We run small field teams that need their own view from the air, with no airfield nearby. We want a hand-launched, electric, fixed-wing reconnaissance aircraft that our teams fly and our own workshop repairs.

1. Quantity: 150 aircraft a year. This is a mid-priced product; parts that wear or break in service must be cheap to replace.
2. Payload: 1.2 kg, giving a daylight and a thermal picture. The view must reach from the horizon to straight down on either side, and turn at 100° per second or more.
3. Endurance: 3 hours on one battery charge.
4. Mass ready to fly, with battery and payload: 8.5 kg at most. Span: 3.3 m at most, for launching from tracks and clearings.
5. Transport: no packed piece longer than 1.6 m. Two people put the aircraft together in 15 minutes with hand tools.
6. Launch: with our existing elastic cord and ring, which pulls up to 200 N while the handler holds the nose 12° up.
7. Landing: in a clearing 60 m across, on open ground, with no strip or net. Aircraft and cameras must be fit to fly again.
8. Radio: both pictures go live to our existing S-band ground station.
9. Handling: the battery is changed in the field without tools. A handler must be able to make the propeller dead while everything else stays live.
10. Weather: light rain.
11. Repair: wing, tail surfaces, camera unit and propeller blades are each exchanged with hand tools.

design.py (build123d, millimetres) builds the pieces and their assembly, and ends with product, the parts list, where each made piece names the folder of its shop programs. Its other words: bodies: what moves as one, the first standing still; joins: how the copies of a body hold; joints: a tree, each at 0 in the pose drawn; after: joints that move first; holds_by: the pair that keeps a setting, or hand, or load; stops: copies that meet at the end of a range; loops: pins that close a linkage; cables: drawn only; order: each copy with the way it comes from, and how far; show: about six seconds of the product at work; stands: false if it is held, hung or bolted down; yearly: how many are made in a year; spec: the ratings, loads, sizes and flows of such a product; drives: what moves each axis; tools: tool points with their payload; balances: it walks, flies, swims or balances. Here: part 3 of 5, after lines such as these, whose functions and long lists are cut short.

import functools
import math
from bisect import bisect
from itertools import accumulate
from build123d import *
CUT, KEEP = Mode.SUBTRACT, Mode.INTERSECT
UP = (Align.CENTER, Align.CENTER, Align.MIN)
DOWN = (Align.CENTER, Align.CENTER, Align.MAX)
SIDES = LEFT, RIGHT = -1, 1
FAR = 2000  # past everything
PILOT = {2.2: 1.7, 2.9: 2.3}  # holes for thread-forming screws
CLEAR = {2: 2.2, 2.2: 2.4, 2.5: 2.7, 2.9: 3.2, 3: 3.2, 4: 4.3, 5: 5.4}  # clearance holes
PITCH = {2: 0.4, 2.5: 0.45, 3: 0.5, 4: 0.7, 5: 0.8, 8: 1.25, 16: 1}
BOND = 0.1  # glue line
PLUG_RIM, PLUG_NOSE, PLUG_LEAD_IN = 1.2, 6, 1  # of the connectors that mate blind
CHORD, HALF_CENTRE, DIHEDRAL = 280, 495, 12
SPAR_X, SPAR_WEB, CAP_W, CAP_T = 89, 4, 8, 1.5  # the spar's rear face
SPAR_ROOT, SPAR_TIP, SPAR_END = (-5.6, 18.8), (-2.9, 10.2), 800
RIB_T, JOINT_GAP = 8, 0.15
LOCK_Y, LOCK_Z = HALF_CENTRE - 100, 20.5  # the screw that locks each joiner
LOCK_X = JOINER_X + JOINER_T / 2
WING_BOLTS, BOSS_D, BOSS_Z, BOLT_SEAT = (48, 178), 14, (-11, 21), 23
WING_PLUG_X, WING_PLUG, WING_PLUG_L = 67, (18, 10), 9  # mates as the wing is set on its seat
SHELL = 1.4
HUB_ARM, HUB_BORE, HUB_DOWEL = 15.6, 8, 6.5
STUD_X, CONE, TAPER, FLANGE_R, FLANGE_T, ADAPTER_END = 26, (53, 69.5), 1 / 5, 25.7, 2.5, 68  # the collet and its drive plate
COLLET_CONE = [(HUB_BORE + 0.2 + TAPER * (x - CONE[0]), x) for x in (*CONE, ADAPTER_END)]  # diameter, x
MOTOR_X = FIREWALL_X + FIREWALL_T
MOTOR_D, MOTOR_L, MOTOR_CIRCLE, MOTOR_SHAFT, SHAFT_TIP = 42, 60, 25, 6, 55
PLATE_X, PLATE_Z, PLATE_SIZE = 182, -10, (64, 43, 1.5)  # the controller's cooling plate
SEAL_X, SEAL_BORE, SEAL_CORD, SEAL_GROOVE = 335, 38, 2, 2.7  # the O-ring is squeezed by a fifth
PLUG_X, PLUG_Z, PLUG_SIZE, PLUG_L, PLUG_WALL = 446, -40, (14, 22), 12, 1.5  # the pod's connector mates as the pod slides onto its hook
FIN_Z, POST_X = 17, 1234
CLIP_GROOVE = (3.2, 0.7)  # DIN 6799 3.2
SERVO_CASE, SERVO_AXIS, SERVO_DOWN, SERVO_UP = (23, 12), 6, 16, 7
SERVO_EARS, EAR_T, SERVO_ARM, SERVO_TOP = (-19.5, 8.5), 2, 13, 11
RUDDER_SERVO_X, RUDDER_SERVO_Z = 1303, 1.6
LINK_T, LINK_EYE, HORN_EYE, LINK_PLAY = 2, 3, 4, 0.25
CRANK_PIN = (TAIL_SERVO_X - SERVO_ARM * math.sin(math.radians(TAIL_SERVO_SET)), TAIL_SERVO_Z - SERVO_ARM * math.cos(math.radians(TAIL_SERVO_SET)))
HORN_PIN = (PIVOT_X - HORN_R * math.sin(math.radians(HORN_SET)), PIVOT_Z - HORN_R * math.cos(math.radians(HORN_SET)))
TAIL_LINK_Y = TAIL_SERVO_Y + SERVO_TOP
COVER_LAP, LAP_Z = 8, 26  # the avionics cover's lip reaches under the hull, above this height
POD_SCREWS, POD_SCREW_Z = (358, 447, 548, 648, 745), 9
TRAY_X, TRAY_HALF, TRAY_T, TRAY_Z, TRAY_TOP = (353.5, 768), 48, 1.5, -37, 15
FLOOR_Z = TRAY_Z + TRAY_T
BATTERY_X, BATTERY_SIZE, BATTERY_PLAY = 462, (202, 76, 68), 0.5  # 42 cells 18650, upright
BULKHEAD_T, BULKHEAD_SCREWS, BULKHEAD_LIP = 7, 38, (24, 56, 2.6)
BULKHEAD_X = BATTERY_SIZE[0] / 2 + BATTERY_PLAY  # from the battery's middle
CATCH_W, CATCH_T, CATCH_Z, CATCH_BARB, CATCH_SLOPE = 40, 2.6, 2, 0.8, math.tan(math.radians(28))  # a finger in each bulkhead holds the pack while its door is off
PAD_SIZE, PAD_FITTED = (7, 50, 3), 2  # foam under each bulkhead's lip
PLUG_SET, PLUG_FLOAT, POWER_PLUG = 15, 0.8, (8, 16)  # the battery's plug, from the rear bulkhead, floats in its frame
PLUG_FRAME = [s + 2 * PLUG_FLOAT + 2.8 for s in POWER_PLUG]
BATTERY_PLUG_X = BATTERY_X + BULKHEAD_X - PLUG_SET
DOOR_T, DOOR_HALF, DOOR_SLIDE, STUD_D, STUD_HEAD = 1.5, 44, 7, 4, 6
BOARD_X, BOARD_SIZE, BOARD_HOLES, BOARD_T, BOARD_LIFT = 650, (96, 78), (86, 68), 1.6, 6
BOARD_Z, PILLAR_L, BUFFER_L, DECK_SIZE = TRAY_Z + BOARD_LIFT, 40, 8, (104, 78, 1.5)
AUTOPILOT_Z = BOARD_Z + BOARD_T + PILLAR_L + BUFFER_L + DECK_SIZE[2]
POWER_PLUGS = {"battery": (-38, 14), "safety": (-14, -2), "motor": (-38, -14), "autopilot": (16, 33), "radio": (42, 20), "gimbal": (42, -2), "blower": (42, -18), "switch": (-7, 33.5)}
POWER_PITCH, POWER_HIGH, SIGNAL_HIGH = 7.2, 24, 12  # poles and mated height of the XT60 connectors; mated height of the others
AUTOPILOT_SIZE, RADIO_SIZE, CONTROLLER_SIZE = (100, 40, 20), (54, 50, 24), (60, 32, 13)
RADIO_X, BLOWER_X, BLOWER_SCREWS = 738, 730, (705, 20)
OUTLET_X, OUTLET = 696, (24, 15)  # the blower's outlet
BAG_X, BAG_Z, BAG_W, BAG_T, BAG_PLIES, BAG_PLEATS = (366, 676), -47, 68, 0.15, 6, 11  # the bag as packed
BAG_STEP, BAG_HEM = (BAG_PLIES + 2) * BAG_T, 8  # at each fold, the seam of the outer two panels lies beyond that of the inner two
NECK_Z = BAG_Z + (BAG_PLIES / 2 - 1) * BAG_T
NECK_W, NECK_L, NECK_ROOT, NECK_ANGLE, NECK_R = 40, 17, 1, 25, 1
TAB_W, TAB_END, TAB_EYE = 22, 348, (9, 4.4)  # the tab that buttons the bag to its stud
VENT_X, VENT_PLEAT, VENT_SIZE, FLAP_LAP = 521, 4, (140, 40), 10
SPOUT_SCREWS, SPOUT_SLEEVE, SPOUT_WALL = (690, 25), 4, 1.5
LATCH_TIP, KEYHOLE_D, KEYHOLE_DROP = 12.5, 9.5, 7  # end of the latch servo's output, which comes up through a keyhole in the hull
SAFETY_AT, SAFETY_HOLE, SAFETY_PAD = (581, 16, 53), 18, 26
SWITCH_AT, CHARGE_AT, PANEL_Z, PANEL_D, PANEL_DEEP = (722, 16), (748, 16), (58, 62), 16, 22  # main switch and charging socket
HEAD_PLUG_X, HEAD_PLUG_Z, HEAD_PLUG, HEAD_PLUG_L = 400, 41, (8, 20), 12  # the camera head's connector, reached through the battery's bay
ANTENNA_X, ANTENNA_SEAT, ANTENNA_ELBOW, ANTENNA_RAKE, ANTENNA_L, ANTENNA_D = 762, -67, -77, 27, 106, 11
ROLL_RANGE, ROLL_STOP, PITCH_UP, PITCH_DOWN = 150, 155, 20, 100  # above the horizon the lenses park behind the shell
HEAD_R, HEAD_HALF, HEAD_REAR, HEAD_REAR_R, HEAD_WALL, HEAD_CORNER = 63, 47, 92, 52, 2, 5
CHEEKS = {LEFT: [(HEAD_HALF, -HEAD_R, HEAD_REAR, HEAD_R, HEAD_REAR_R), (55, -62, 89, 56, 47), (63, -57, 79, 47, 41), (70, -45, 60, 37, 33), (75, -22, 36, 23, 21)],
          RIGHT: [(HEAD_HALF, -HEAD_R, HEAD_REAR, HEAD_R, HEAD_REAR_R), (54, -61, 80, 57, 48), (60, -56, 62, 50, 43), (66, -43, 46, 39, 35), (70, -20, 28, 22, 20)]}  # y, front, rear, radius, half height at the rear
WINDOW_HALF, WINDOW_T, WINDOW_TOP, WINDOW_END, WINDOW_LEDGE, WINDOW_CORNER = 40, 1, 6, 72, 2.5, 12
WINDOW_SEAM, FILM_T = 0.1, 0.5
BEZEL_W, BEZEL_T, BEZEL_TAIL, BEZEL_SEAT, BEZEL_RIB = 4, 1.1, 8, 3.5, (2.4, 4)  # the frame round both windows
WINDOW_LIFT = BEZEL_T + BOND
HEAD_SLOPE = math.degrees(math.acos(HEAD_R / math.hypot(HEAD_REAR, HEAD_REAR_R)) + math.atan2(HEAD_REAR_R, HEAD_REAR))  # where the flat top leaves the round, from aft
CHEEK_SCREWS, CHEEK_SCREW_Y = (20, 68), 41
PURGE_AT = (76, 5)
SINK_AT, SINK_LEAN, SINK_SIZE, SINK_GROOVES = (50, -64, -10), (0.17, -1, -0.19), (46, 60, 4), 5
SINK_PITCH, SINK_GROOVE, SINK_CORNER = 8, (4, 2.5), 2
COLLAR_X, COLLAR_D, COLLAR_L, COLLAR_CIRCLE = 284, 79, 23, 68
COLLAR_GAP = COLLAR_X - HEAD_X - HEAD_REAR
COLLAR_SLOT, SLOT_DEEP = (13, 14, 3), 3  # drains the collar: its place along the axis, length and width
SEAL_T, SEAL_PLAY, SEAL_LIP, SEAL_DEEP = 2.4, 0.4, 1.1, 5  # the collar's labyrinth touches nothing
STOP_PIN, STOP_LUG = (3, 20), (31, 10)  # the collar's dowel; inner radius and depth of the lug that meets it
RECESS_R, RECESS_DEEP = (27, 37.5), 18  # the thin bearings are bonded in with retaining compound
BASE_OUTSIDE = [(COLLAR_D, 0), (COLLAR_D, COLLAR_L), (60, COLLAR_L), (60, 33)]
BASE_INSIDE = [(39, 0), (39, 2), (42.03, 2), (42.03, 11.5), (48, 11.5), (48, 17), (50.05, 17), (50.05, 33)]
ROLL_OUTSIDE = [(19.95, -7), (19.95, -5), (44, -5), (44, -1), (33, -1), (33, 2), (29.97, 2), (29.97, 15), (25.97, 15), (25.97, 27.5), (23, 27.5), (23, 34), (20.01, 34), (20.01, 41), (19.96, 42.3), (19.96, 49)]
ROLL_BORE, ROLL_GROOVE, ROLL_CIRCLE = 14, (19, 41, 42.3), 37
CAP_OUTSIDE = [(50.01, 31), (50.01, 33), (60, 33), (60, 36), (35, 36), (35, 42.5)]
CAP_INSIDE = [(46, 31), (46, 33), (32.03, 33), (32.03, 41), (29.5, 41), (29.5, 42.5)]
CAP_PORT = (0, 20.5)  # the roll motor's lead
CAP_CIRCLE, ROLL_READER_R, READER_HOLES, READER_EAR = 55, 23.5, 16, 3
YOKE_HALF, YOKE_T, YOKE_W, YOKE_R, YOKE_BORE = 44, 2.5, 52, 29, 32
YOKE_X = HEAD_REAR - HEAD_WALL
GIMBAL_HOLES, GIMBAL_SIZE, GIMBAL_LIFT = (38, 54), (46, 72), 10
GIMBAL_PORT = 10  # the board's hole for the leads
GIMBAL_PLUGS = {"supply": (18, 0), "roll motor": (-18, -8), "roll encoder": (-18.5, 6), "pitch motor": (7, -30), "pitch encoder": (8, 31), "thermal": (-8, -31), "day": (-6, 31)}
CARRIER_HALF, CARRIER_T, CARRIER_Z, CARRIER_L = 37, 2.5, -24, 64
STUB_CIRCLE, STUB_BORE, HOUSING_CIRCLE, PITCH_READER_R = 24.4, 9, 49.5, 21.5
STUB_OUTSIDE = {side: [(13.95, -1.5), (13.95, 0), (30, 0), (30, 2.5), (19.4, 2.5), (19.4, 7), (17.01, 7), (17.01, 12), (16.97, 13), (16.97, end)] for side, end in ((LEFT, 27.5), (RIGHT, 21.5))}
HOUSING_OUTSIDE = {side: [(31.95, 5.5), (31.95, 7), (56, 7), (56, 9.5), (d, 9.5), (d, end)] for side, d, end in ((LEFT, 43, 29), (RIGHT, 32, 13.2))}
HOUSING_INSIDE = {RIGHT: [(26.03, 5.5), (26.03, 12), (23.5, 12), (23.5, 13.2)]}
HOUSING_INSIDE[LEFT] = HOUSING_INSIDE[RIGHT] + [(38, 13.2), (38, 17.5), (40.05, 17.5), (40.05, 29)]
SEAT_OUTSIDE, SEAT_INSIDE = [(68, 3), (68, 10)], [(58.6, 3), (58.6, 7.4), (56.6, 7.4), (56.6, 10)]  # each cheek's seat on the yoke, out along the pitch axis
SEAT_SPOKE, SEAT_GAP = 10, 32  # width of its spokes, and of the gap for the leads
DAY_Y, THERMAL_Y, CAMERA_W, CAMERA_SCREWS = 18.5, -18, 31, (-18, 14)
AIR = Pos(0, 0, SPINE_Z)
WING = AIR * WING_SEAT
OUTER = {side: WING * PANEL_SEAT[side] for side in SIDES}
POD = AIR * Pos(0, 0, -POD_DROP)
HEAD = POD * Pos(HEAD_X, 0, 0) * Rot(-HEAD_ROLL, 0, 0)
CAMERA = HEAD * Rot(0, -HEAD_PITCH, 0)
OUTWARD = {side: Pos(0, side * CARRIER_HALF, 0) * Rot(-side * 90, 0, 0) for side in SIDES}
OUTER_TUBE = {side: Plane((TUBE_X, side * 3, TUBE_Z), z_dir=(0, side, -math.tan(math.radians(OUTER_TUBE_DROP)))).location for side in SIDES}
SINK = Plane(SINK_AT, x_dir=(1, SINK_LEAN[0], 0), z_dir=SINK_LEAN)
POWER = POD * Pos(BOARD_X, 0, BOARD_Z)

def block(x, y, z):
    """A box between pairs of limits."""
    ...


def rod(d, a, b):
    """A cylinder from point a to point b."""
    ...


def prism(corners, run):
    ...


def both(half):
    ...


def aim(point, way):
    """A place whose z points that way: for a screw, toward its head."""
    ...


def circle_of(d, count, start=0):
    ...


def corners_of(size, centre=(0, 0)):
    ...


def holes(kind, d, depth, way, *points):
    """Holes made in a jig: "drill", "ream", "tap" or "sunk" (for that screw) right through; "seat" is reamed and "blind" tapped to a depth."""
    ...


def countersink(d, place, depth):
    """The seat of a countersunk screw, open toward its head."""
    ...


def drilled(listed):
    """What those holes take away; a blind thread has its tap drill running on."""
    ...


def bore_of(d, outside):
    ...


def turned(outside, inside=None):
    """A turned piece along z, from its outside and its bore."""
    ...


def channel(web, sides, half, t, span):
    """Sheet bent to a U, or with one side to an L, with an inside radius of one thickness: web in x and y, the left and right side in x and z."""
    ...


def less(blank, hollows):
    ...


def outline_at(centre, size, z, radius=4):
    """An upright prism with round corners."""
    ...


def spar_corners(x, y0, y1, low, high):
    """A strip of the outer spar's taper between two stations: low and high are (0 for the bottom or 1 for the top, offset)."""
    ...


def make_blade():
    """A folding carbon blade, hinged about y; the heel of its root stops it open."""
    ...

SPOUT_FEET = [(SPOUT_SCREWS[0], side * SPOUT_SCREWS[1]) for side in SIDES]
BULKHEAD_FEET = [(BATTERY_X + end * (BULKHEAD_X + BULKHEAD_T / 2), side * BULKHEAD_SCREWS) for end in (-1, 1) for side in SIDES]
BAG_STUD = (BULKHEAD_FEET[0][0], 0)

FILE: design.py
def make_battery_door():
    """Hooks onto two studs by its keyholes and is shut by two knurled screws; the pack's strap lies in its middle window."""
    with BuildPart() as door:
        with BuildSketch():
            with Locations((BATTERY_X + 2, 0)):
                RectangleRounded(2 * (BULKHEAD_X + BULKHEAD_T + 2), 2 * DOOR_HALF, 3)
            with Locations((BATTERY_X, 0)):
                RectangleRounded(52, 58, 6, mode=CUT)
                with GridLocations(124, 34, 2, 2):
                    RectangleRounded(52, 24, 6, mode=CUT)
            with Locations(BULKHEAD_FEET[:2]):
                Circle(CLEAR[3] / 2, mode=CUT)
            with Locations([(x - DOOR_SLIDE / 2, y) for x, y in (*BULKHEAD_FEET[2:], BAG_STUD)]):
                SlotCenterToCenter(DOOR_SLIDE, CLEAR[STUD_D], mode=CUT)
            with Locations([(x - DOOR_SLIDE, y) for x, y in BULKHEAD_FEET[2:]]):
                Circle(STUD_HEAD / 2 + 0.3, mode=CUT)
        extrude(amount=DOOR_T)
    return door.part


def make_autopilot_deck():
    with BuildPart() as deck:
        with BuildSketch():
            RectangleRounded(*DECK_SIZE[:2], 5)
            with Locations(corners_of(BOARD_HOLES)):
                Circle(CLEAR[3] / 2, mode=CUT)
            with GridLocations(44, 34, 2, 2):
                RectangleRounded(32, 24, 5, mode=CUT)
        extrude(amount=DECK_SIZE[2])
    return deck.part


def bare_board(size, pattern, d, port=0):
    with BuildPart() as board:
        with BuildSketch():
            Rectangle(*size)
            with Locations(corners_of(pattern)):
                Circle(d / 2, mode=CUT)
            if port:
                Circle(port / 2, mode=CUT)
        extrude(amount=BOARD_T)
    return board.part


def make_power_board():
    return bare_board(BOARD_SIZE, BOARD_HOLES, CLEAR[3])


# The airbag is a cushion of 880 x 745 between its seams, of coated nylon; it holds 110 litres and reaches forward under the camera head. Its six panels are drawn as packed:
# the front third lies folded back under the rear third, the nose third forward under that, and all six plies are pleated together.
# From the top: rear top, rear sole, front sole, front top, nose top, nose sole.
# Each top is sewn to its sole along both sides and at the bag's two ends; at the folds, sole is sewn to sole and top to top. The seams are taped.
# The two vent flaps lift at 4 kPa and damp the landing from a deep stall.
PLEATS = range(-(BAG_PLEATS // 2), BAG_PLEATS // 2 + 1)
TAB_PLIES, NECK_PLIES, VENT_PLY = (0, 3), {0: 1, 1: -1}, 0  # the neck's two tongues part upward (1) and downward (-1)
INNER_PLIES = (1, 2), (3, 4)  # of the front fold and of the rear one


def ply_level(ply, pleat):
    """The middle of a ply in that pleat; a half ply more or less gives its faces."""
    return BAG_Z + pleat * BAG_STEP + (-1) ** pleat * ((BAG_PLIES - 1) / 2 - ply) * BAG_T


def ply_ends(ply):
    return BAG_X[0] + BAG_HEM * (ply in INNER_PLIES[0]), BAG_X[1] - BAG_HEM * (ply in INNER_PLIES[1])


def neck_line(way, out, along):
    """A point (x, z) of a neck's tongue, so far out from the face that the spout is bonded to and so far along past its bend."""
    turn, r = math.radians(NECK_ANGLE), NECK_R + BAG_T
    return BAG_X[1] + NECK_ROOT + (r - out) * math.sin(turn) + along * math.cos(turn), NECK_Z + way * (r - (r - out) * math.cos(turn) + along * math.sin(turn))


def tab_sketch():
    with BuildSketch() as tab:
        with Locations((TAB_END, 0)):
            Rectangle(BAG_X[0] - TAB_END, TAB_W, align=(Align.MIN, Align.CENTER))
        fillet(tab.vertices().group_by(Axis.X)[0], 6)
        with Locations((BAG_STUD[0] + (TAB_EYE[0] - TAB_EYE[1]) / 2, 0)):
            SlotOverall(*TAB_EYE, mode=CUT)
    return tab.sketch


def bag_panel(ply):
    tab, (front, rear) = tab_sketch(), ply_ends(ply)
    with BuildPart() as panel:
        with BuildSketch(Plane.YZ.offset(front)):
            with BuildLine():
                faces = [[(side * (-1) ** k * BAG_W / 2, ply_level(ply + face, k)) for k in PLEATS for side in SIDES] for face in (-0.5, 0.5)]
                for ends in faces:
                    for a, b in zip(ends[::2], ends[1::2]):
                        Line(a, b)
                    for a, b in zip(ends[1::2], ends[2::2]):
                        ThreePointArc(a, (a[0] + math.copysign(b[1] - a[1], a[0]) / 2, (a[1] + b[1]) / 2), b)
                for end in (0, -1):
                    Line(faces[0][end], faces[1][end])
            make_face()
        extrude(amount=rear - front, dir=(1, 0, 0))
        if ply in TAB_PLIES:
            extrude(Pos(0, 0, ply_level(ply + 0.5, 0)) * tab, BAG_T, dir=(0, 0, 1))
        if way := NECK_PLIES.get(ply):
            with BuildSketch(Plane.XZ):
                with BuildLine():
                    for out in (0, BAG_T):
                        root = Line((BAG_X[1], NECK_Z + way * out), (BAG_X[1] + NECK_ROOT, NECK_Z + way * out))
                        TangentArc(root @ 1, neck_line(way, out, 0), tangent=(1, 0))
                        Line(neck_line(way, out, 0), neck_line(way, out, NECK_L))
                    Line((BAG_X[1], NECK_Z), (BAG_X[1], NECK_Z + way * BAG_T))
                    Line(neck_line(way, 0, NECK_L), neck_line(way, BAG_T, NECK_L))
                make_face()
            extrude(amount=NECK_W / 2, both=True)
        if ply == VENT_PLY:
            with BuildSketch(*(Plane.XY.offset(ply_level(ply, side * VENT_PLEAT)) for side in SIDES)):
                with Locations((VENT_X, 0)):
                    SlotOverall(*VENT_SIZE)
            extrude(amount=BAG_T, both=True, mode=CUT)
    return panel.part


def make_airbag():
    return bag_panel(0)


def make_rear_bag_sole():
    return bag_panel(1)


def make_front_bag_sole():
    return bag_panel(2)


def make_front_bag_top():
    return bag_panel(3)


def make_nose_bag_top():
    return bag_panel(4)


def make_nose_bag_sole():
    return bag_panel(5)


def make_vent_flap():
    """Sewn on along one side; both flaps are peeled open to empty the bag for packing."""
    with BuildPart() as flap:
        with BuildSketch():
            RectangleRounded(*(s + 2 * FLAP_LAP for s in VENT_SIZE), FLAP_LAP)
        extrude(amount=BAG_T)
    return flap.part


def make_bag_spout():
    """A wedge bonded between the neck's tongues; it slips over the blower's outlet and is screwed to the tray."""
    (x0, low), (x1, high), end = neck_line(-1, 0, 1), neck_line(1, 0, NECK_L), OUTLET_X + SPOUT_SLEEVE
    half = OUTLET[1] / 2 + BOND
    with BuildPart() as spout:
        with BuildSketch(Plane.XZ):
            Polygon((x0, low), (x1, 2 * NECK_Z - high), (x1 + 1, 2 * NECK_Z - high), (x1 + 1, high), (x1, high), (x0, 2 * NECK_Z - low), align=None)
        extrude(amount=NECK_W / 2, both=True)
        add(block((x1 + 0.3, end), both(NECK_W / 2), (NECK_Z - half - SPOUT_WALL, TRAY_Z)))
        for x, y in SPOUT_FEET:
            add(block((x - 4, end), (math.copysign(NECK_W / 2 - 2, y), y + math.copysign(4, y)), (TRAY_Z - 2, TRAY_Z)))
            add(rod(CLEAR[3], (x, y, TRAY_Z - 2), (x, y, TRAY_Z)), mode=CUT)
        add(block((x0 - 1, OUTLET_X - 2), both(NECK_W / 2 - 4), (NECK_Z - 5, NECK_Z + 5)), mode=CUT)
        add(block((x1, OUTLET_X), both(OUTLET[0] / 2 - 1), (NECK_Z - half + 1.1, NECK_Z + half - 1.1)), mode=CUT)
        add(block((OUTLET_X, end), both(OUTLET[0] / 2 + BOND), (NECK_Z - half, NECK_Z + half)), mode=CUT)
    return spout.part


# ---------------------------------------------------------------- camera head

BASE_HOLES = holes("blind", 2.5, 6, (0, 0, -1), *((x, y, BASE_OUTSIDE[-1][1]) for x, y in circle_of(CAP_CIRCLE, 4, 45))) + holes("tap", 3, COLLAR_L - RECESS_DEEP, (0, 0, 1), *((x, y, RECESS_DEEP) for x, y in circle_of(COLLAR_CIRCLE, 4, 45)))
BASE_HOLES += holes("ream", 3, COLLAR_L - RECESS_DEEP, (0, 0, 1), (COLLAR_CIRCLE / 2, 0, RECESS_DEEP))
BASE_HOLES += holes("drill", 6, COLLAR_L - RECESS_DEEP, (0, 0, 1), (-COLLAR_CIRCLE / 2, 0, RECESS_DEEP))  # with the head off, a key reaches each shell screw through it
ROLL_HOLES = holes("tap", 3, 4, (0, 0, 1), *((x, y, ROLL_OUTSIDE[1][1]) for x, y in circle_of(ROLL_CIRCLE, 4, 45)))
CAP_FACE = CAP_OUTSIDE[3][1]
CAP_HOLES = holes("drill", CLEAR[2.5], 3, (0, 0, -1), *((x, y, CAP_FACE) for x, y in circle_of(CAP_CIRCLE, 4, 45))) + holes("drill", 4, 3, (0, 0, -1), (*CAP_PORT, CAP_FACE))
CAP_HOLES += holes("tap", 2, 5, (0, 0, -1), *((ROLL_READER_R - 3.5, side * READER_HOLES / 2, CAP_FACE) for side in SIDES))
STUB_HOLES = holes("drill", CLEAR[2.5], 2.5, (0, 0, 1), *((x, y, 0) for x, y in circle_of(STUB_CIRCLE, 4, 45)))
HOUSING_FACE = HOUSING_OUTSIDE[RIGHT][3][1]
HOUSING_HOLES = {LEFT: holes("drill", CLEAR[2.5], 2.5, (0, 0, 1), *((x, y, HOUSING_FACE - 2.5) for x, y in circle_of(HOUSING_CIRCLE, 4, 45)))}
HOUSING_HOLES[RIGHT] = HOUSING_HOLES[LEFT] + holes("tap", 2, 2.5, (0, 0, -1), *((PITCH_READER_R, side * READER_HOLES / 2, HOUSING_FACE) for side in SIDES))


def make_roll_base():
    """The collar between head and pod: seats the front bearing and the roll motor's stator."""
    with BuildPart() as base:
        add(turned(BASE_OUTSIDE, BASE_INSIDE))
        with BuildSketch():
            Circle(RECESS_R[1])
            Circle(RECESS_R[0], mode=CUT)
        extrude(amount=RECESS_DEEP, mode=CUT)
        with BuildSketch(Plane.YZ.offset(COLLAR_D / 2)):
            with Locations((0, COLLAR_SLOT[0])):
                SlotOverall(*COLLAR_SLOT[1:])
        extrude(amount=-SLOT_DEEP, mode=CUT)
        add(drilled(BASE_HOLES), mode=CUT)
    return base.part


def make_roll_shaft():
    d, z0, z1 = ROLL_GROOVE
    with BuildPart() as shaft:
        add(turned(ROLL_OUTSIDE, bore_of(ROLL_BORE, ROLL_OUTSIDE)))
        with BuildSketch(Plane.XY.offset(z0)):
            Circle(d)
            Circle(d / 2, mode=CUT)
        extrude(amount=z1 - z0, mode=CUT)  # DIN 471 20 x 1.2
        add(drilled(ROLL_HOLES), mode=CUT)
    return shaft.part


def make_roll_cap():
    with BuildPart() as cap:
        add(turned(CAP_OUTSIDE, CAP_INSIDE))
        add(drilled(CAP_HOLES), mode=CUT)
    return cap.part


def make_collar_seal():
    """Turns with the head: its lip runs clear in the roll base's recess, and its lug meets the collar's dowel at both ends of the roll."""
    lip, half = RECESS_R[1] - SEAL_PLAY, math.radians(180 - ROLL_STOP) - math.asin(STOP_PIN[0] / COLLAR_CIRCLE)
    with BuildPart() as seal:
        with BuildSketch(Plane.XY.offset(-COLLAR_GAP)):
            Circle(COLLAR_D / 2)
            Circle(SHELL_PORT / 2, mode=CUT)
        extrude(amount=SEAL_T)
        add([countersink(2.5, Pos(x, y, SEAL_T - COLLAR_GAP - 0.05), SEAL_T) for x, y in corners_of(GIMBAL_HOLES)], mode=CUT)
        with BuildSketch(Plane.XY.offset(-COLLAR_GAP)):
            Circle(lip)
            Circle(lip - SEAL_LIP, mode=CUT)
        extrude(amount=COLLAR_GAP + SEAL_DEEP)
        with BuildSketch(Plane.XY.offset(-COLLAR_GAP)):
            Circle(lip)
            Circle(STOP_LUG[0], mode=CUT)
            Polygon((0, 0), *((-COLLAR_D * math.cos(half), side * COLLAR_D * math.sin(half)) for side in (1, -1)), align=None, mode=KEEP)
        extrude(amount=COLLAR_GAP + STOP_LUG[1])
    return seal.part


def pitch_shaft(side):
    with BuildPart() as shaft:
        add(turned(STUB_OUTSIDE[side], bore_of(STUB_BORE, STUB_OUTSIDE[side])))
        add(drilled(STUB_HOLES), mode=CUT)
    return shaft.part


def pitch_housing(side):
    with BuildPart() as housing:
        add(turned(HOUSING_OUTSIDE[side], HOUSING_INSIDE[side]))
        add(drilled(HOUSING_HOLES[side]), mode=CUT)
    return housing.part


def make_motor_shaft():
    return pitch_shaft(LEFT)


def make_encoder_shaft():
    return pitch_shaft(RIGHT)


def make_motor_housing():
    return pitch_housing(LEFT)


def make_encoder_housing():
    return pitch_housing(RIGHT)


YOKE_HOLES = holes("tap", 2.5, YOKE_T, (0, 1, 0), *((x, -YOKE_HALF, YOKE_X + z) for x, z in circle_of(HOUSING_CIRCLE, 4, 45)))


def yoke_sketches():
    """Half of the yoke lies on its foot, which takes half of the roll shaft's spigot; its arm rises to the pitch axis."""
    root = 2 * YOKE_T
    with BuildSketch() as foot:
        with Locations((0, -0.1)):
            Rectangle(YOKE_W, YOKE_HALF - root - 0.1, align=(Align.CENTER, Align.MAX))
        Circle(ROLL_OUTSIDE[0][0] / 2 + 0.05, mode=CUT)
        with Locations(circle_of(ROLL_CIRCLE, 4, 45)):
            Circle(CLEAR[3] / 2, mode=CUT)
        with Locations(corners_of(GIMBAL_HOLES)):
            Circle(CLEAR[2.5] / 2, mode=CUT)
    with BuildSketch() as arm:
        with Locations((0, root)):
            Rectangle(YOKE_W, YOKE_X - root, align=(Align.CENTER, Align.MIN))
        with Locations((0, YOKE_X)):
            Circle(YOKE_R)
            Circle(YOKE_BORE / 2 + 0.05, mode=CUT)
        with Locations((0, 36)):
            RectangleRounded(24, 42, 8, mode=CUT)
    return foot.sketch, [arm.sketch]


def make_yoke_arm():
    with BuildPart() as arm:
        add(channel(*yoke_sketches(), YOKE_HALF, YOKE_T, both(YOKE_W / 2)))
        add(drilled(YOKE_HOLES), mode=CUT)
    return arm.part


CARRIER_HOLES = [h for side in SIDES for h in holes("tap", 2.5, CARRIER_T, (0, -side, 0), *((x, side * CARRIER_HALF, z - CARRIER_Z) for x, z in circle_of(STUB_CIRCLE, 4, 45)))]
CAMERA_FEET = [(x, y) for y in (DAY_Y, THERMAL_Y) for x in CAMERA_SCREWS]


def carrier_sketches():
    root, half = 2 * CARRIER_T, CARRIER_L / 2
    with BuildSketch() as floor:
        Rectangle(CARRIER_L, 2 * (CARRIER_HALF - root))
        with Locations(CAMERA_FEET):
            Circle(CLEAR[2.5] / 2, mode=CUT)
    with BuildSketch() as side:
        with BuildLine():
            Polyline((-half, root), (half, root), (half, root + 8), (13, 16 - CARRIER_Z), (-13, 16 - CARRIER_Z), (-half, root + 8), close=True)
        make_face()
        fillet([v for v in side.vertices() if v.Y > root + 1], 5)
        with Locations((0, -CARRIER_Z)):
            Circle(7.05, mode=CUT)
    return floor.sketch, [side.sketch] * 2


def make_camera_cradle():
    with BuildPart() as cradle:
        add(channel(*carrier_sketches(), CARRIER_HALF, CARRIER_T, both(CARRIER_L / 2)))
        add(drilled(CARRIER_HOLES), mode=CUT)
    return cradle.part


def make_gimbal_board():
    return bare_board(GIMBAL_SIZE, GIMBAL_HOLES, CLEAR[2.5], GIMBAL_PORT)


def head_outline(y, front, rear, radius, rear_half, wall=0):
    """The head seen from the side: round in front, with flat top and bottom running back to the rear wall."""
    centre = front + radius
    slope = math.acos(radius / math.hypot(rear - centre, rear_half)) + math.atan2(rear_half, rear - centre)
    radius, rear = radius - wall, rear - wall
    rear_half = (radius - (rear - centre) * math.cos(slope)) / math.sin(slope)
    corner = HEAD_CORNER - wall
    tangent = corner * math.tan(slope / 2)
    on = lambda x, z, r, angle, way: Vector(x + r * math.cos(angle), y, way * (z + r * math.sin(angle)))
    a, b = (on(centre, 0, radius, slope, way) for way in (1, -1))
    lower, upper = ([on(rear - corner, rear_half - tangent, corner, slope * k / 2, way) for k in (2, 1, 0)] for way in (-1, 1))
    return Wire([Edge.make_three_point_arc(a, (front + wall, y, 0), b), Edge.make_line(b, lower[0]), Edge.make_three_point_arc(*lower), Edge.make_line(lower[2], upper[2]), Edge.make_three_point_arc(*upper[::-1]), Edge.make_line(upper[0], a)])


def head_band(y, wall):
    return Solid.extrude(Face(head_outline(y[0], *CHEEKS[LEFT][0][1:], wall)), Vector(0, y[1] - y[0], 0))


TOP = Rot(0, 90 - HEAD_SLOPE, 0) * Pos(0, 0, HEAD_R)  # on the head's flat top, x running aft
BOTTOM = Rot(0, HEAD_SLOPE - 90, 0) * Pos(0, 0, -HEAD_R)


def window_zone(inset, end=WINDOW_END):
    """All that lies over the windows, from their upper end round to their rear edge."""
    half, top = WINDOW_HALF - inset, WINDOW_TOP - inset
    rear = [(BOTTOM * Pos(end - inset, -HEAD_HALF, z)).position for z in (-20, 20)]
    with BuildPart() as zone:
        with BuildSketch(Plane.YZ):
            with Locations((0, top - 99)):
                RectangleRounded(2 * half, 2 * 99, WINDOW_CORNER - inset)
        extrude(amount=99, both=True)
        add(prism([(0, -HEAD_HALF, 20), (-90, -HEAD_HALF, 20), (-90, -HEAD_HALF, -99), *rear], (0, 2 * HEAD_HALF, 0)), mode=KEEP)
    return zone.part


SHELL_PORT = ROLL_OUTSIDE[2][0] + 0.6
SHELL_HOLES = holes("drill", CLEAR[2.5], HEAD_WALL, (-1, 0, 0), *((HEAD_REAR, y, z) for z, y in corners_of(GIMBAL_HOLES)))
SHELL_HOLES += holes("drill", CLEAR[3], HEAD_WALL, Plane(BOTTOM).z_dir, (BOTTOM * Pos(*PURGE_AT)).position)  # opened to dry the head out


def make_head_shell():
    """One strip, bent hot round the head; its ends meet behind the yoke."""
    with BuildPart() as shell:
        add(head_band(both(HEAD_HALF - 0.1), 0))
        add(head_band(both(HEAD_HALF), HEAD_WALL), mode=CUT)
        add(window_zone(WINDOW_LEDGE), mode=CUT)
        add([rod(SHELL_PORT, (YOKE_X - 1, 0, 0), (HEAD_REAR, 0, 0)), block((YOKE_X - 1, HEAD_REAR), both(HEAD_HALF), both(WINDOW_SEAM))], mode=CUT)
        add([rod(CLEAR[2.2], (x, side * CHEEK_SCREW_Y, -3), (x, side * CHEEK_SCREW_Y, 1)).moved(TOP) for x in CHEEK_SCREWS for side in SIDES], mode=CUT)
        add(drilled(SHELL_HOLES), mode=CUT)
    return shell.part


def cheek_seat():
    """Passes the airbag's push from the shell to the yoke: a collar on four spokes, over the arm's round end and the pitch housing's flange."""
    step, end = SEAT_INSIDE[2][1], SEAT_INSIDE[-1][1]
    with BuildPart() as seat:
        add(turned(SEAT_OUTSIDE, SEAT_INSIDE))
        with BuildSketch(Plane.XY.offset(step)):
            with PolarLocations(YOKE_R + 1, 4, 45):
                Rectangle(HEAD_R, SEAT_SPOKE, align=(Align.MIN, Align.CENTER))
        extrude(amount=end - step)
        add([block((0, FAR), both(YOKE_W / 2 + 0.5), (0, step)), block((0, FAR), both(SEAT_GAP / 2), (0, end))], mode=CUT)
    return seat.part


def cheek(side):
    rows, lip = CHEEKS[side], HEAD_WALL + 0.1
    inner = [(y - (SHELL if k == len(rows) - 1 else 0.1 * k), *rest) for k, (y, *rest) in enumerate(rows)]
    seat = cheek_seat().moved(OUTWARD[side]) & head_band(both(2 * HEAD_HALF), lip + 0.6)
    with BuildPart() as piece:
        add(Solid.make_loft([head_outline(side * y, *rest) for y, *rest in rows]))
        add(head_band(sorted((side * (HEAD_HALF - 2.6), side * HEAD_HALF)), lip))
        room = Solid.make_loft([head_outline(side * y, *rest, wall) for (y, *rest), wall in zip(inner, (lip + 1.2, 2.2, 2.4, 3, 3))])
        if side == LEFT:  # a flat, with a framed opening for the heat sink
            on_flat = lambda grow, z: outline_at((0, 0), [s + grow for s in SINK_SIZE[:2]], z, 2.2).moved(SINK.location)
            add(on_flat(3, (-3, 2)))
            add([on_flat(200, (2, 30)), on_flat(0.4, (-0.05, 30)), on_flat(-6, (-4, 30))], mode=CUT)
            room = room - on_flat(200, (0.6, 30)) - on_flat(3, (-1.5, 30))
        add(room, mode=CUT)
        add(head_band(sorted((side * 40, side * HEAD_HALF)), lip + 1.2), mode=CUT)
        add(seat)
        for x in CHEEK_SCREWS:
            add(block((x - 3.5, x + 3.5), (side * (CHEEK_SCREW_Y - 3.5), side * (HEAD_HALF - 0.2)), (-lip - 6, -lip - 0.01)).moved(TOP))
            add(rod(PILOT[2.2], (x, side * CHEEK_SCREW_Y, -9), (x, side * CHEEK_SCREW_Y, 0)).moved(TOP), mode=CUT)
    return piece.part


def make_left_cheek():
    return cheek(LEFT)


def make_right_cheek():
    return cheek(RIGHT)


def make_window_frame():
    """Closes the shell once the cameras are in. Each window is bonded in its rebate along all four edges; they meet over the ribbed middle bar."""
    band = lambda wall: head_band(both(HEAD_HALF), wall)
    with BuildPart() as frame:
        add(band(-WINDOW_LIFT - WINDOW_T))
        add(band(-BOND / 2), mode=CUT)
        add(window_zone(-BEZEL_W, WINDOW_END + BEZEL_TAIL - BEZEL_W), mode=KEEP)
        add(window_zone(-0.2) - band(-BEZEL_T), mode=CUT)
        add(window_zone(BEZEL_SEAT) - block(both(FAR), both(BEZEL_SEAT), both(FAR)), mode=CUT)
        add((head_band(both(BEZEL_RIB[0] / 2), -BEZEL_T / 2) - band(BEZEL_RIB[1])) & window_zone(BEZEL_SEAT + 1))
        add(rod(CLEAR[3], (*PURGE_AT, -5), (*PURGE_AT, 1)).moved(BOTTOM), mode=CUT)
    return frame.part


def window(y, t):
    """One of the two strips, between two stations."""
    with BuildPart() as strip:
        add(head_band(y, -WINDOW_LIFT - t))
        add(head_band(both(HEAD_HALF), -WINDOW_LIFT), mode=CUT)
        add(window_zone(0), mode=KEEP)
    return strip.part


def make_day_window():
    return window((WINDOW_SEAM, HEAD_HALF), WINDOW_T)


def make_thermal_window():
    """A bought film that passes the infrared, laid on the frame's curve."""
    return window((-HEAD_HALF, -WINDOW_SEAM), FILM_T)


def make_heat_sink():
    with BuildPart() as sink:
        with BuildSketch():
            RectangleRounded(*SINK_SIZE[:2], SINK_CORNER)
        extrude(amount=SINK_SIZE[2])
        with BuildSketch(Plane.XY.offset(SINK_SIZE[2])):
            with GridLocations(SINK_PITCH, 0, SINK_GROOVES, 1):
                Rectangle(SINK_GROOVE[0], SINK_SIZE[1])
        extrude(amount=-SINK_GROOVE[1], mode=CUT)
    return sink.part


# ---------------------------------------------------------------- bought parts

def shank(d, length):
    with BuildPart() as piece:
        Cylinder(d / 2, length, align=DOWN)
        chamfer(piece.edges().group_by(Axis.Z)[0], 0.12 * d)
    return piece.part


@functools.cache
def make_screw(kind, d, length):
    """ISO 4762 "cap", ISO 7380 "button", ISO 10642 "sunk" or ISO 4026 "set" screw, with its hexagon socket."""
    head, high = {"cap": ({2: 3.8, 2.5: 4.5, 3: 5.5, 4: 7, 5: 8.5}[d], d), "button": (1.9 * d - 0.02, 0.55 * d), "sunk": (2.24 * d, 0), "set": (d, 0)}[kind]
    with BuildPart() as screw:
        add(shank(d, length))
        if kind == "cap":
            Cylinder(head / 2, high, align=UP)
            chamfer(screw.edges().group_by(Axis.Z)[-1], 0.08 * d)
        elif kind != "set":
            with BuildSketch(Plane.XZ):
                with BuildLine():
                    if kind == "button":
                        Polyline((0.38 * d, high), (0, high), (0, 0), (head / 2, 0), (head / 2, 0.15 * high))
                        RadiusArc((0.38 * d, high), (head / 2, 0.15 * high), 1.1 * d)
                    else:
                        Polyline((0, 0), (head / 2, 0), (0, -head / 2), close=True)
                make_face()
            revolve(axis=Axis.Z)
        with BuildSketch(Plane.XY.offset(high)):
            RegularPolygon({"cap": 0.4, "set": 0.25}.get(kind, 0.3) * d, 6, major_radius=False)
        extrude(amount=-0.4 * d, mode=CUT)
    return screw.part


@functools.cache
def make_tapping_screw(d, length):
    head, high = 1.9 * d, 0.83 * d
    with BuildPart() as screw:
        with BuildSketch(Plane.XZ):
            Polygon((0, -length), (0.1 * d, -length), (d / 2, 0.8 * d - length), (d / 2, 0), (head / 2, 0), (head / 2, 0.55 * high), (head / 3, high), (0, high), align=None)
        revolve(axis=Axis.Z)
        with BuildSketch(Plane.XY.offset(high)):
            Rectangle(d, 0.22 * d)
            Rectangle(0.22 * d, d)
        extrude(amount=-0.6 * high, mode=CUT)
    return screw.part


@functools.cache
def make_ring(outer, bore, z0, z1):
    """Inserts, bearing rings, motor rotors and the like."""
    with BuildPart() as ring:
        with BuildSketch(Plane.XY.offset(z0)):
            Circle(outer / 2)
            Circle(bore / 2, mode=CUT)
        extrude(amount=z1 - z0)
    return ring.part


def make_insert(d, length):
    return make_ring(d + 1, d, -length, 0)


def make_stepped(outside, bore):
    """A turned ring with a plain bore."""
    return turned(outside, bore_of(bore, outside))


def make_bush(bore, outer, flange, t):
    with BuildPart() as bush:
        add([make_ring(flange, bore + 0.02, 0, t), make_ring(outer, bore + 0.02, t - 4, 0)])
    return bush.part


def make_bearing_ring(bore, outer, wide, which):
    wall = (outer - bore) / 2
    big, small = (outer, bore + 0.64 * wall + 0.1) if which == "outer" else (bore + 0.64 * wall, bore)
    return make_stepped([(big, 0), (big, wide)], small)


def make_dowel(d, length):
    return turned([(d, 0), (d, length)])


def make_hexagon(flats, high, d, stud=0, deep=None):
    """Nuts and standoffs: tapped from the top, with a stud below if it has one."""
    with BuildPart() as piece:
        with BuildSketch():
            RegularPolygon(flats / 2, 6, major_radius=False)
        extrude(amount=high)
        with Locations((0, 0, high)):
            Cylinder(d / 2, deep or high, align=DOWN, mode=CUT)
        if stud:
            add(shank(d, stud))
    return piece.part


def make_lock_nut(d, flats, high, over_all):
    with BuildPart() as nut:
        add([make_hexagon(flats, high, d), make_ring(0.9 * flats, d, high, over_all)])
    return nut.part


def make_rivet(d, length):
    """DIN 660, with a round head."""
    with BuildPart() as rivet:
        with BuildSketch(Plane.XZ):
            with BuildLine():
                Polyline((0, 0.6 * d), (0, -length), (d / 2, -length), (d / 2, 0), (0.87 * d, 0))
                RadiusArc((0, 0.6 * d), (0.87 * d, 0), 0.94 * d)
            make_face()
        revolve(axis=Axis.Z)
    return rivet.part


def make_grommet(hole, bore, panel, flange):
    with BuildPart() as grommet:
        add([make_ring(hole + 4, bore, 0, flange), make_ring(hole, bore, -panel, 0), make_ring(hole + 4, bore, -panel - flange, -panel)])
    return grommet.part


def make_shoulder_screw(shoulder, length, d, thread, head, high):
    with BuildPart() as screw:
        add(shank(d, thread))
        Cylinder(shoulder / 2 - 0.02, length, align=UP)
        with Locations((0, 0, length)):
            Cylinder(head / 2, high, align=UP)
        chamfer(screw.edges().group_by(Axis.Z)[-1], 0.3)
        with BuildSketch(Plane.XY.offset(length + high)):
            RegularPolygon(shoulder / 4, 6, major_radius=False)
        extrude(amount=-0.7 * high, mode=CUT)
    return screw.part


def make_thumb_screw():
    with BuildPart() as screw:
        add([shank(3, 8), turned([(6, 0), (6, 9), (12, 9), (12, 14)])])
    return screw.part


def make_door_screw():
    with BuildPart() as screw:
        add([shank(3, 8), turned([(6, 0), (6, 2), (9, 2), (9, 7)])])
    return screw.part


def make_clinch_nut():
    with BuildPart() as nut:
        add([make_ring(6.3, 3, 0, 1.5), make_ring(4.2, 3, -0.9, 0)])
    return nut.part


def make_prop_collet():
    """A slit cone on a threaded stud; its jaws close on the motor's shaft."""
    (d0, x0), (d1, x1), _ = COLLET_CONE
    with BuildPart() as collet:
        add(turned([(HUB_BORE, STUD_X), (HUB_BORE, x0), (d0, x0), (d1, x1)]))
        add([rod(3, (0, 0, STUD_X), (0, 0, STUD_X + 8)), rod(MOTOR_SHAFT - 0.05, (0, 0, SHAFT_TIP - 1), (0, 0, x1))], mode=CUT)
        add([block(both(0.3), both(d1), (SHAFT_TIP, x1)), block(both(d1), both(0.3), (SHAFT_TIP, x1))], mode=CUT)
    return collet.part


def make_e_clip():
    with BuildPart() as clip:
        add(make_ring(7, CLIP_GROOVE[0], 0, 0.6))
        add(block((0, 5), both(1.35), (0, 1)), mode=CUT)
    return clip.part


def make_circlip():
    inner = ROLL_GROOVE[0] / 2
    with BuildPart() as clip:
        with BuildSketch():
            with Locations((0, 0.5)):
                Circle(inner + 2.1)
            with Locations((0, -inner - 1)):
                RectangleRounded(11.6, 4, 1)
            Circle(inner, mode=CUT)
            Rectangle(3.6, 2 * inner, align=(Align.CENTER, Align.MAX), mode=CUT)
        extrude(amount=1.2)
    return clip.part


def make_o_ring():
    with BuildPart() as ring:
        Torus((SEAL_BORE + SEAL_CORD) / 2, SEAL_CORD / 2)
    return ring.part


def make_motor_stator():
    """The propeller motor's face, bearing tube and wound stator; the face is at z = 0."""
    with BuildPart() as stator:
        add(make_stepped([(MOTOR_D, 0), (MOTOR_D, 9), (35, 9), (35, MOTOR_L - 6)], MOTOR_SHAFT + 0.05))
        add([rod(3, (x, y, 0), (x, y, 7)) for x, y in circle_of(MOTOR_CIRCLE, 4, 45)], mode=CUT)
        with BuildSketch():
            with Locations(circle_of(31, 4)):
                Circle(3.5)
        extrude(amount=9, mode=CUT)
    return stator.part


def make_motor_rotor():
    tip = SHAFT_TIP - MOTOR_X
    with BuildPart() as rotor:
        add(turned([(MOTOR_D, 10), (MOTOR_D, MOTOR_L - 3), (MOTOR_D - 6, MOTOR_L)]))
        add(rod(36, (0, 0, 0), (0, 0, MOTOR_L - 5)), mode=CUT)
        add([rod(7, (x, y, 0), (x, y, MOTOR_L)) for x, y in circle_of(24, 6)], mode=CUT)
        add(turned([(MOTOR_SHAFT - 0.01, tip), (MOTOR_SHAFT - 0.01, MOTOR_L - 1)]))
    return rotor.part


def make_torque_stator(outer, bore, rim, wound):
    """A frameless motor's 8 mm stack with its end windings."""
    with BuildPart() as stator:
        add([make_ring(outer, bore, 0, 8), make_ring(outer - 2 * rim, bore + 2.6, -wound, 8 + wound)])
    return stator.part


def make_encoder_reader(toward):
    with BuildPart() as reader:
        Box(9, 10, 13, align=UP)
        with Locations((toward, 0, 0)):
            add(outline_at((0, 0), (4.4, READER_HOLES + 4.4), (0, READER_EAR), 2))
        with Locations([(toward, side * READER_HOLES / 2, READER_EAR) for side in SIDES]):
            Hole(CLEAR[2] / 2)
    return reader.part


def make_servo_case(ear_hole):
    length, width = SERVO_CASE
    with BuildPart() as case:
        add(outline_at((SERVO_AXIS - length / 2, 0), SERVO_CASE, (-SERVO_DOWN, SERVO_UP), 1))
        add(outline_at((sum(SERVO_EARS) / 2, 0), (SERVO_EARS[1] - SERVO_EARS[0] + 4.4, width - 1), (0, EAR_T), 1))
        Cylinder(4.5, SERVO_UP + 1, align=UP)
        with Locations([(x, 0, EAR_T) for x in SERVO_EARS]):
            Hole(ear_hole / 2)
        with Locations((0, 0, SERVO_UP + 1)):
            Cylinder(2.52, 6, align=DOWN, mode=CUT)
    return case.part


def make_servo_output():
    """The output shaft with its metal arm."""
    with BuildPart() as output:
        add(rod(5, (0, 0, SERVO_UP - 4.9), (0, 0, SERVO_TOP)))
        with BuildSketch(Plane.XY.offset(SERVO_TOP)):
            Circle(3.5)
            with Locations((SERVO_ARM / 2, 0)):
                SlotCenterToCenter(SERVO_ARM, 5)
            with Locations((SERVO_ARM, 0)):
                Circle(1, mode=CUT)
        extrude(amount=-2.5)
    return output.part


def make_latch_output():
    with BuildPart() as output:
        add(rod(5, (0, 0, SERVO_UP - 4.9), (0, 0, LATCH_TIP)))
        add([block(both(5), (-1.8, -5), (SERVO_UP + 1.2, LATCH_TIP)), rod(2, (0, 0, LATCH_TIP - 5), (0, 0, LATCH_TIP))], mode=CUT)
    return output.part


def make_module(size, *sockets):
    """A cased unit standing on z = 0, with sockets (x, y, z) on its sides."""
    with BuildPart() as module:
        with BuildSketch():
            RectangleRounded(*size[:2], min(size) / 6)
        extrude(amount=size[2])
        chamfer(module.edges().group_by(Axis.Z)[-1], min(size) / 12)
        for spot in sockets:
            with Locations(spot):
                Box(8, 8, min(size[2] / 2, 8))
    return module.part

def plug_nose(size, play, mouth=0):
    """A connector's keyed nose along z, with a lead-in at its tip; or, with a flared mouth, the hollow that takes it."""
    long = PLUG_NOSE - play - PLUG_LEAD_IN * (not mouth)
    with BuildPart() as nose:
        with BuildSketch() as section:
            Rectangle(*(s - 2 * PLUG_RIM - play for s in size))
            chamfer(section.vertices().sort_by_distance((FAR, FAR))[0], 1.5)
        extrude(amount=long)
        if mouth:
            extrude(Pos(0, 0, mouth) * section.sketch, mouth, dir=(0, 0, -1), taper=-45)
        else:
            extrude(nose.faces().sort_by(Axis.Z)[-1], PLUG_LEAD_IN, taper=45)
    return nose.part


def make_plug(size, length):
    """Its body lies below z = 0, where it meets its socket."""
    with BuildPart() as plug:
        add([outline_at((0, 0), size, (-length, 0), 1), plug_nose(size, 0.1)])
    return plug.part


def make_socket(size, length):
    return less(outline_at((0, 0), size, (0, length), 1), [plug_nose(size, 0, 0.6)])


def make_battery_plug():
    with BuildPart() as plug:
        add(make_plug(POWER_PLUG, 12))
        add([outline_at((0, 0), [s - 0.4 for s in PLUG_FRAME], z, 1) for z in ((-1, 0), (-6, -4.7))])
    return plug.part


def make_battery_plug_frame():
    return less(outline_at((0, 0), PLUG_FRAME, (-4.6, -1), 1), [outline_at((0, 0), [s + 2 * PLUG_FLOAT for s in POWER_PLUG], both(9), 1)])


def make_battery():
    """With its socket on top, a groove for the catch in each end and a pull strap below."""
    with BuildPart() as battery:
        with BuildSketch():
            RectangleRounded(*BATTERY_SIZE[:2], 4)
        extrude(amount=BATTERY_SIZE[2])
        chamfer(battery.edges().group_by(Axis.Z)[-1], 1)
        add(plug_nose(POWER_PLUG, 0, 0.8).moved(Pos(BULKHEAD_X - PLUG_SET, 0, BATTERY_SIZE[2]) * Rot(180, 0, 0)), mode=CUT)
        with BuildSketch(Plane.XZ):
            end, top = BATTERY_SIZE[0] / 2, CATCH_Z - TRAY_Z + 0.02
            Polygon((end, top), (end - 1.5, top - 1.5 * CATCH_SLOPE), (end - 1.5, top - 6), (end, top - 6), align=None)
            mirror(about=Plane.YZ)
        extrude(amount=CATCH_W / 2 + 1.5, both=True, mode=CUT)
        with BuildSketch(Plane.YZ):
            Polygon((-26, 0), (-18, -3.4), (18, -3.4), (26, 0), (23, 0), (17.6, -2.4), (-17.6, -2.4), (-23, 0), align=None)
        extrude(amount=10, both=True)
    return battery.part


def make_battery_pad():
    with BuildPart() as pad:
        Box(*PAD_SIZE, align=DOWN)
    return pad.part


def make_camera(lens, front):
    """A camera on its foot, looking along -x, with the pitch axis at the origin."""
    foot = CARRIER_Z + CARRIER_T
    with BuildPart() as camera:
        add(block((-26, 24), both(CAMERA_W / 2), (foot, 18)))
        fillet(camera.edges().filter_by(Axis.X), 2)
        add(rod(lens, (-26, 0, 0), (front, 0, 0)))
        add(rod(lens - 5, (front + 1.5, 0, 0), (front, 0, 0)), mode=CUT)
        add([rod(2.5, (x, 0, foot), (x, 0, foot + 5)) for x in CAMERA_SCREWS], mode=CUT)
    return camera.part


def make_blower():
    """Hangs under the tray by two ears, with its outlet and flap valve toward the bag."""
    ears, mouth, middle = [(BLOWER_SCREWS[0] - BLOWER_X, side * BLOWER_SCREWS[1]) for side in SIDES], OUTLET_X - BLOWER_X, NECK_Z - TRAY_Z
    with BuildPart() as blower:
        Cylinder(25, 18, align=DOWN)
        add(block((mouth, 0), both(OUTLET[0] / 2), (middle - OUTLET[1] / 2, middle + OUTLET[1] / 2)))
        add([outline_at((x + 6, y), (20, 8), (-7, 0), 3) for x, y in ears])
        add([rod(26, (0, 0, -18), (0, 0, -5)), block((mouth, 0), both(OUTLET[0] / 2 - 1), (middle - OUTLET[1] / 2 + 1, middle + OUTLET[1] / 2 - 1))], mode=CUT)
        add([rod(3, (x, y, 0), (x, y, -7)) for x, y in ears], mode=CUT)
    return blower.part


def make_buffer():
    with BuildPart() as buffer:
        Cylinder(4, BUFFER_L, align=UP)
        with Locations((0, 0, BUFFER_L)):
            Cylinder(1.5, 4.5, align=DOWN, mode=CUT)
        add(shank(3, 5))
    return buffer.part


def make_panel_unit(cap):
    """A sealed switch or socket for a round hole, with its button or dust cap; the panel's face is at z = 0."""
    return turned([(PANEL_D - 2, -PANEL_DEEP), (PANEL_D - 2, -12), (PANEL_D, -12), (PANEL_D, 0), (PANEL_D + 3, 0), (PANEL_D + 3, 2), (cap[0], 2), (cap[0], 2 + cap[1])])


def make_safety_socket():
    with BuildPart() as socket:
        add(outline_at((0, 0), POWER_PLUG[::-1], (-12, 0), 1))
        add(outline_at((0, 0), (13.6, 5.6), (-7, 0), 1), mode=CUT)
    return socket.part


def make_safety_plug():
    with BuildPart() as plug:
        add([outline_at((0, 0), POWER_PLUG[::-1], (0, 7), 1), outline_at((0, 0), (13.5, 5.5), (-6.9, 0), 1)])
    return plug.part


def make_antenna_foot():
    """Upright stud and elbow, about the elbow's middle."""
    seat, rake = ANTENNA_SEAT - ANTENNA_ELBOW, Vector(math.cos(math.radians(ANTENNA_RAKE)), 0, -math.sin(math.radians(ANTENNA_RAKE)))
    with BuildPart() as foot:
        add([rod(6, (0, 0, seat), (0, 0, seat + 10)), rod(10, (0, 0, 0), (0, 0, seat)), rod(8, (0, 0, 0), rake * 10)])
        Sphere(6)
    return foot.part


def make_antenna_radome():
    with BuildPart() as radome:
        add(rod(ANTENNA_D, (0, 0, 50), (0, 0, ANTENNA_L + ANTENNA_D / 2)))
        fillet(radome.edges().group_by(Axis.Z)[-1], ANTENNA_D / 2 - 0.01)
    return radome.part


def make_antenna_length(d, z0, z1):
    return turned([(d, z0), (d, z1)])


# ---------------------------------------------------------------- places of the copies

def spot(frame, x=0, y=0, z=0):
    """A point of that frame, in the product."""
    return [round(v, 3) for v in (frame * Pos(x, y, z)).position]


def way(frame, x=0, y=0, z=0):
    """A direction of that frame, in the product."""
    return [round(v, 5) for v in (frame * Pos(x, y, z)).position - frame.position]


def spanwise(x, y, side, t):
    """Stands a flat piece of thickness t on edge behind x, running out toward that side."""
    return Plane((x + t * (side == LEFT), y, 0), x_dir=(0, side, 0), z_dir=(side, 0, 0)).location


def outer_cap(side, k):
    """The lower (0) or upper (1) cap of an outer spar."""
    level = (k, (CAP_T / 2 + 0.05) * (1 - 2 * k))
    (_, y0, z0), (_, y1, z1) = spar_corners(0, RIB_T + 1.1, SPAR_END, level, level)[:2]
    return OUTER[side] * Pos(SPAR_X, side * y0, z0) * Rot(side * math.degrees(math.atan2(z1 - z0, y1 - y0)), 0, 0) * Pos(0, -OUTER_CAP_L * (side == LEFT), 0)


def standoff(x, side):
    return POD * aim((x, side * (TRAY_HALF - TRAY_T), POD_SCREW_Z), (0, side, 0))


def around(frame, circle, z, toward):
    """Four screws on a circle, with their heads toward +z (1) or -z (-1)."""
    return [frame * aim((x, y, z), (0, 0, toward)) for x, y in circle_of(circle, 4, 45)]


def copies(name, *numbers):
    """Copies by name: one number counts from 1, two give a run."""
    first, last = (1, *numbers)[-2:] if numbers else (1, 1)
    return [f"{name}-{k}" for k in range(first, last + 1)]


def one_each(*names):
    return [f"{name}-1" for name in names]


def put(what, toward=None, travel=40):
    """A step of the order: the copies, and the way that they come from."""
    what = [what] if isinstance(what, str) else what
    return {"put": what, "from": toward, "travel": travel} if toward else {"put": what}


def built(name, steps, toward, travel):
    """A group that is built aside, and the step that puts it in."""
    return [{"group": name, "steps": steps}, put("@" + name, toward, travel)]


def through_window(what):
    """A step for what goes onto the yoke's web through the head's open window."""
    return {"put": what, "path": [[-60, 0, 0], way(HEAD, z=-130)]}


def slid_in(what):
    """A step for what is lowered into the avionics bay and pushed forward under the hull's edge."""
    return {"put": [what], "path": [[COVER_LAP + 1, 0, 0], [0, 0, 80]]}


def joined(kind, to, *others):
    return [[other, to, kind] for other in others]


def made(material, finish, *names):
    return {name: {"folder": name.lower().replace(" ", "_"), "material": material, "finish": finish} for name in names}


def unit(what, finish, grams, material=None, threads=()):
    return {"bought": what, "finish": finish, "grams": grams, **({"material": material} if material else {}), **({"threads": list(threads)} if threads else {})}


def thread(d, start, end, male=False):
    return {"male": male, "d": d, "pitch": PITCH[d], "from": list(start), "to": list(end)}


def lead(d, *runs, finish="black rubber"):
    """A cable along runs of (body, frame, point, point, ...)."""
    stops = [(body, Vector(spot(frame, *p))) for body, frame, *points in runs for p in points]
    heads = [b[1] - a[1] for a, b in zip(stops, stops[1:])]
    heads = [(a + b).normalized() for a, b in zip(heads[:1] + heads, heads + heads[-1:])]
    return {"d": d, "finish": finish, "through": [[body, list(p), [round(v, 3) for v in head]] for (body, p), head in zip(stops, heads)]}


def on_power(plug, pole=0):
    """A lead's way up from its pad through the mated plug; an XT60 has a wire on each pole, 1 and -1."""
    x, y, z = BOARD_X + POWER_PLUGS[plug][0], POWER_PLUGS[plug][1] + pole * POWER_PITCH / 2, BOARD_Z + BOARD_T
    return [(x, y, z + up) for up in (0, POWER_HIGH if pole else SIGNAL_HIGH)]


def on_battery(pole):
    return BATTERY_PLUG_X + POWER_PLUG[0] / 2, pole * POWER_PITCH / 2, TRAY_Z + BATTERY_SIZE[2] + 9


def on_safety(pole):
    return SAFETY_AT[0] + pole * POWER_PITCH / 2, SAFETY_AT[1], SAFETY_AT[2] - 12


def on_pylon(x, y):
    """Under the pod's socket (x > 0) or on top of the saddle's plug (x < 0), in the spine's frame."""
    return PLUG_X + x, y, PLUG_Z - math.copysign(PLUG_SIZE[0] / 2, x)


def on_head_plug(end, y):
    return HEAD_PLUG_X + end * HEAD_PLUG_L, y, HEAD_PLUG_Z


def on_wing_plug(x, y):
    return WING_PLUG_X + x, y, BOSS_Z[0] + WING_PLUG_L


def on_radio(x, y):
    return RADIO_X + x, y, FLOOR_Z + RADIO_SIZE[2]


def on_controller(y, z=0):
    return PLATE_X + CONTROLLER_SIZE[0] / 2, y, PLATE_Z + 8 + z


def on_gimbal(plug):
    return YOKE_X - YOKE_T - GIMBAL_LIFT - BOARD_T, GIMBAL_PLUGS[plug][1], GIMBAL_PLUGS[plug][0]


def on_autopilot(end, y, out=0):
    return BOARD_X + end * (AUTOPILOT_SIZE[0] / 2 + 4 + out), y, AUTOPILOT_Z + 9


def outer_panel(side):
    """The steps that close an outer wing panel and slide it onto the centre panel."""
    hand, k, above = "Left" if side == LEFT else "Right", 1 + (side == RIGHT), way(OUTER[side], z=1)
    rib = [put(f"{hand} root rib-1"), put(f"Outer tube-{k}", way(OUTER[side] * OUTER_TUBE[side], z=1)), put(f"Joiner-{k}", way(OUTER[side], y=-side), 130), put([f"Wing pin-{k}", *["Light plug-1"] * (side == LEFT)], way(WING, y=-side))]
    steps = [put(f"{hand} lower skin-1"), put(f"Outer spar cap-{2 * k - 1}", above), put(f"Outer spar-{k}", above), put(f"Outer spar cap-{2 * k}", above), *built(f"{hand} rib", rib, above, 60), put(f"{hand} upper skin-1", above, 60)]
    return built(f"{hand} panel", steps + [put("Tip light-1", way(OUTER[side], y=side))] * (side == LEFT), way(WING, y=side), 140)


def pitch_side(side):
    """The steps that hang one side of the camera cradle in the yoke."""
    name, k, out = "Motor" if side == LEFT else "Encoder", 1 + (side == RIGHT), way(HEAD, y=side)
    housing = [put(f"{name} housing-1"), put([f"Pitch bearing outer-{k}", f"Pitch bearing inner-{k}"], way(HEAD, y=-side))]
    return [put(f"{name} shaft-1", out, 60), put(copies("Shaft screw", 4 * k - 3, 4 * k), out), *built(f"{name} bearing", housing, out, 60), put(copies("Housing screw", 4 * k - 3, 4 * k), out)]


GREY, DARK, BARE, BLACK = "#c4c3bb paint", "#1b1613 paint", "aluminium", "black plastic"
FORE, REAR, PORT, STARBOARD, ABOVE, BELOW = [-1, 0, 0], [1, 0, 0], [0, -1, 0], [0, 1, 0], [0, 0, 1], [0, 0, -1]
OVER_WING, UNDER_WING = way(WING, z=1), way(WING, z=-1)
MOTOR_UNIT = "brushless outrunner motor 42 x 60, 290 KV, 22 V, 900 W, 6 mm shaft"
SERVO_UNIT = "digital servo 23 x 12, metal gears, 6 V, 0.6 N m rated, 1.0 N m stalled, 0.12 s for 60 deg"
ROLL_UNIT, PITCH_UNIT = (f"frameless torque motor {d} x 8, 24 V, {rated} N m rated, {peak} N m peak" for d, rated, peak in ((50, 0.25, 0.7), (40, 0.1, 0.28)))
BATTERY_PLUG = "blind-mate battery plug, 2 pole 70 A, floating 0.8 mm in its frame"
ROLL_BEARING, WHIP = "thin section bearing 30 x 42 x 7, radial, 2.9 kN", "whip antenna with swivel elbow, S band"
ROLL_ENCODER, PITCH_ENCODER = (f"absolute magnetic ring encoder, bore {d}, 17 bit, 5 V" for d in (20, 17))
CENTRE_CAP_L, OUTER_CAP_L = 2 * (HALF_CENTRE - RIB_T - 1.1), SPAR_END - RIB_T - 2
LINK_SHOULDER = LINK_T + 2 * LINK_PLAY
RUDDER_PINS = [AIR * aim((RUDDER_SERVO_X, -SERVO_ARM, RUDDER_SERVO_Z + SERVO_TOP), (0, 0, 1)), AIR * aim((POST_X, -SERVO_ARM, FIN_Z - LINK_T), (0, 0, -1))]
TAIL_PINS = [AIR * aim((x, TAIL_LINK_Y, z), (0, 1, 0)) for x, z in (CRANK_PIN, HORN_PIN)]
TAIL_LINK = AIR * Plane((CRANK_PIN[0], TAIL_LINK_Y + LINK_PLAY, CRANK_PIN[1]), x_dir=(HORN_PIN[0] - CRANK_PIN[0], 0, HORN_PIN[1] - CRANK_PIN[1]), z_dir=(0, 1, 0)).location
LOCKS = [WING * Pos(LOCK_X, side * LOCK_Y, LOCK_Z) for side in SIDES]
BULKHEADS = [POD * Pos(BATTERY_X, 0, FLOOR_Z) * Rot(0, 0, turn) * Pos(BULKHEAD_X, 0, 0) for turn in (180, 0)]
BOARD_POSTS = [POWER * Pos(x, y, 0) for x, y in corners_of(BOARD_HOLES)]
PITCH_SIDES = {side: HEAD * OUTWARD[side] for side in SIDES}
PITCH_SHAFTS = {side: CAMERA * OUTWARD[side] for side in SIDES}

if __name__ == "__main__":
    servo_case, servo_output, blade = make_servo_case(CLEAR[2.2]), make_servo_output(), make_blade()
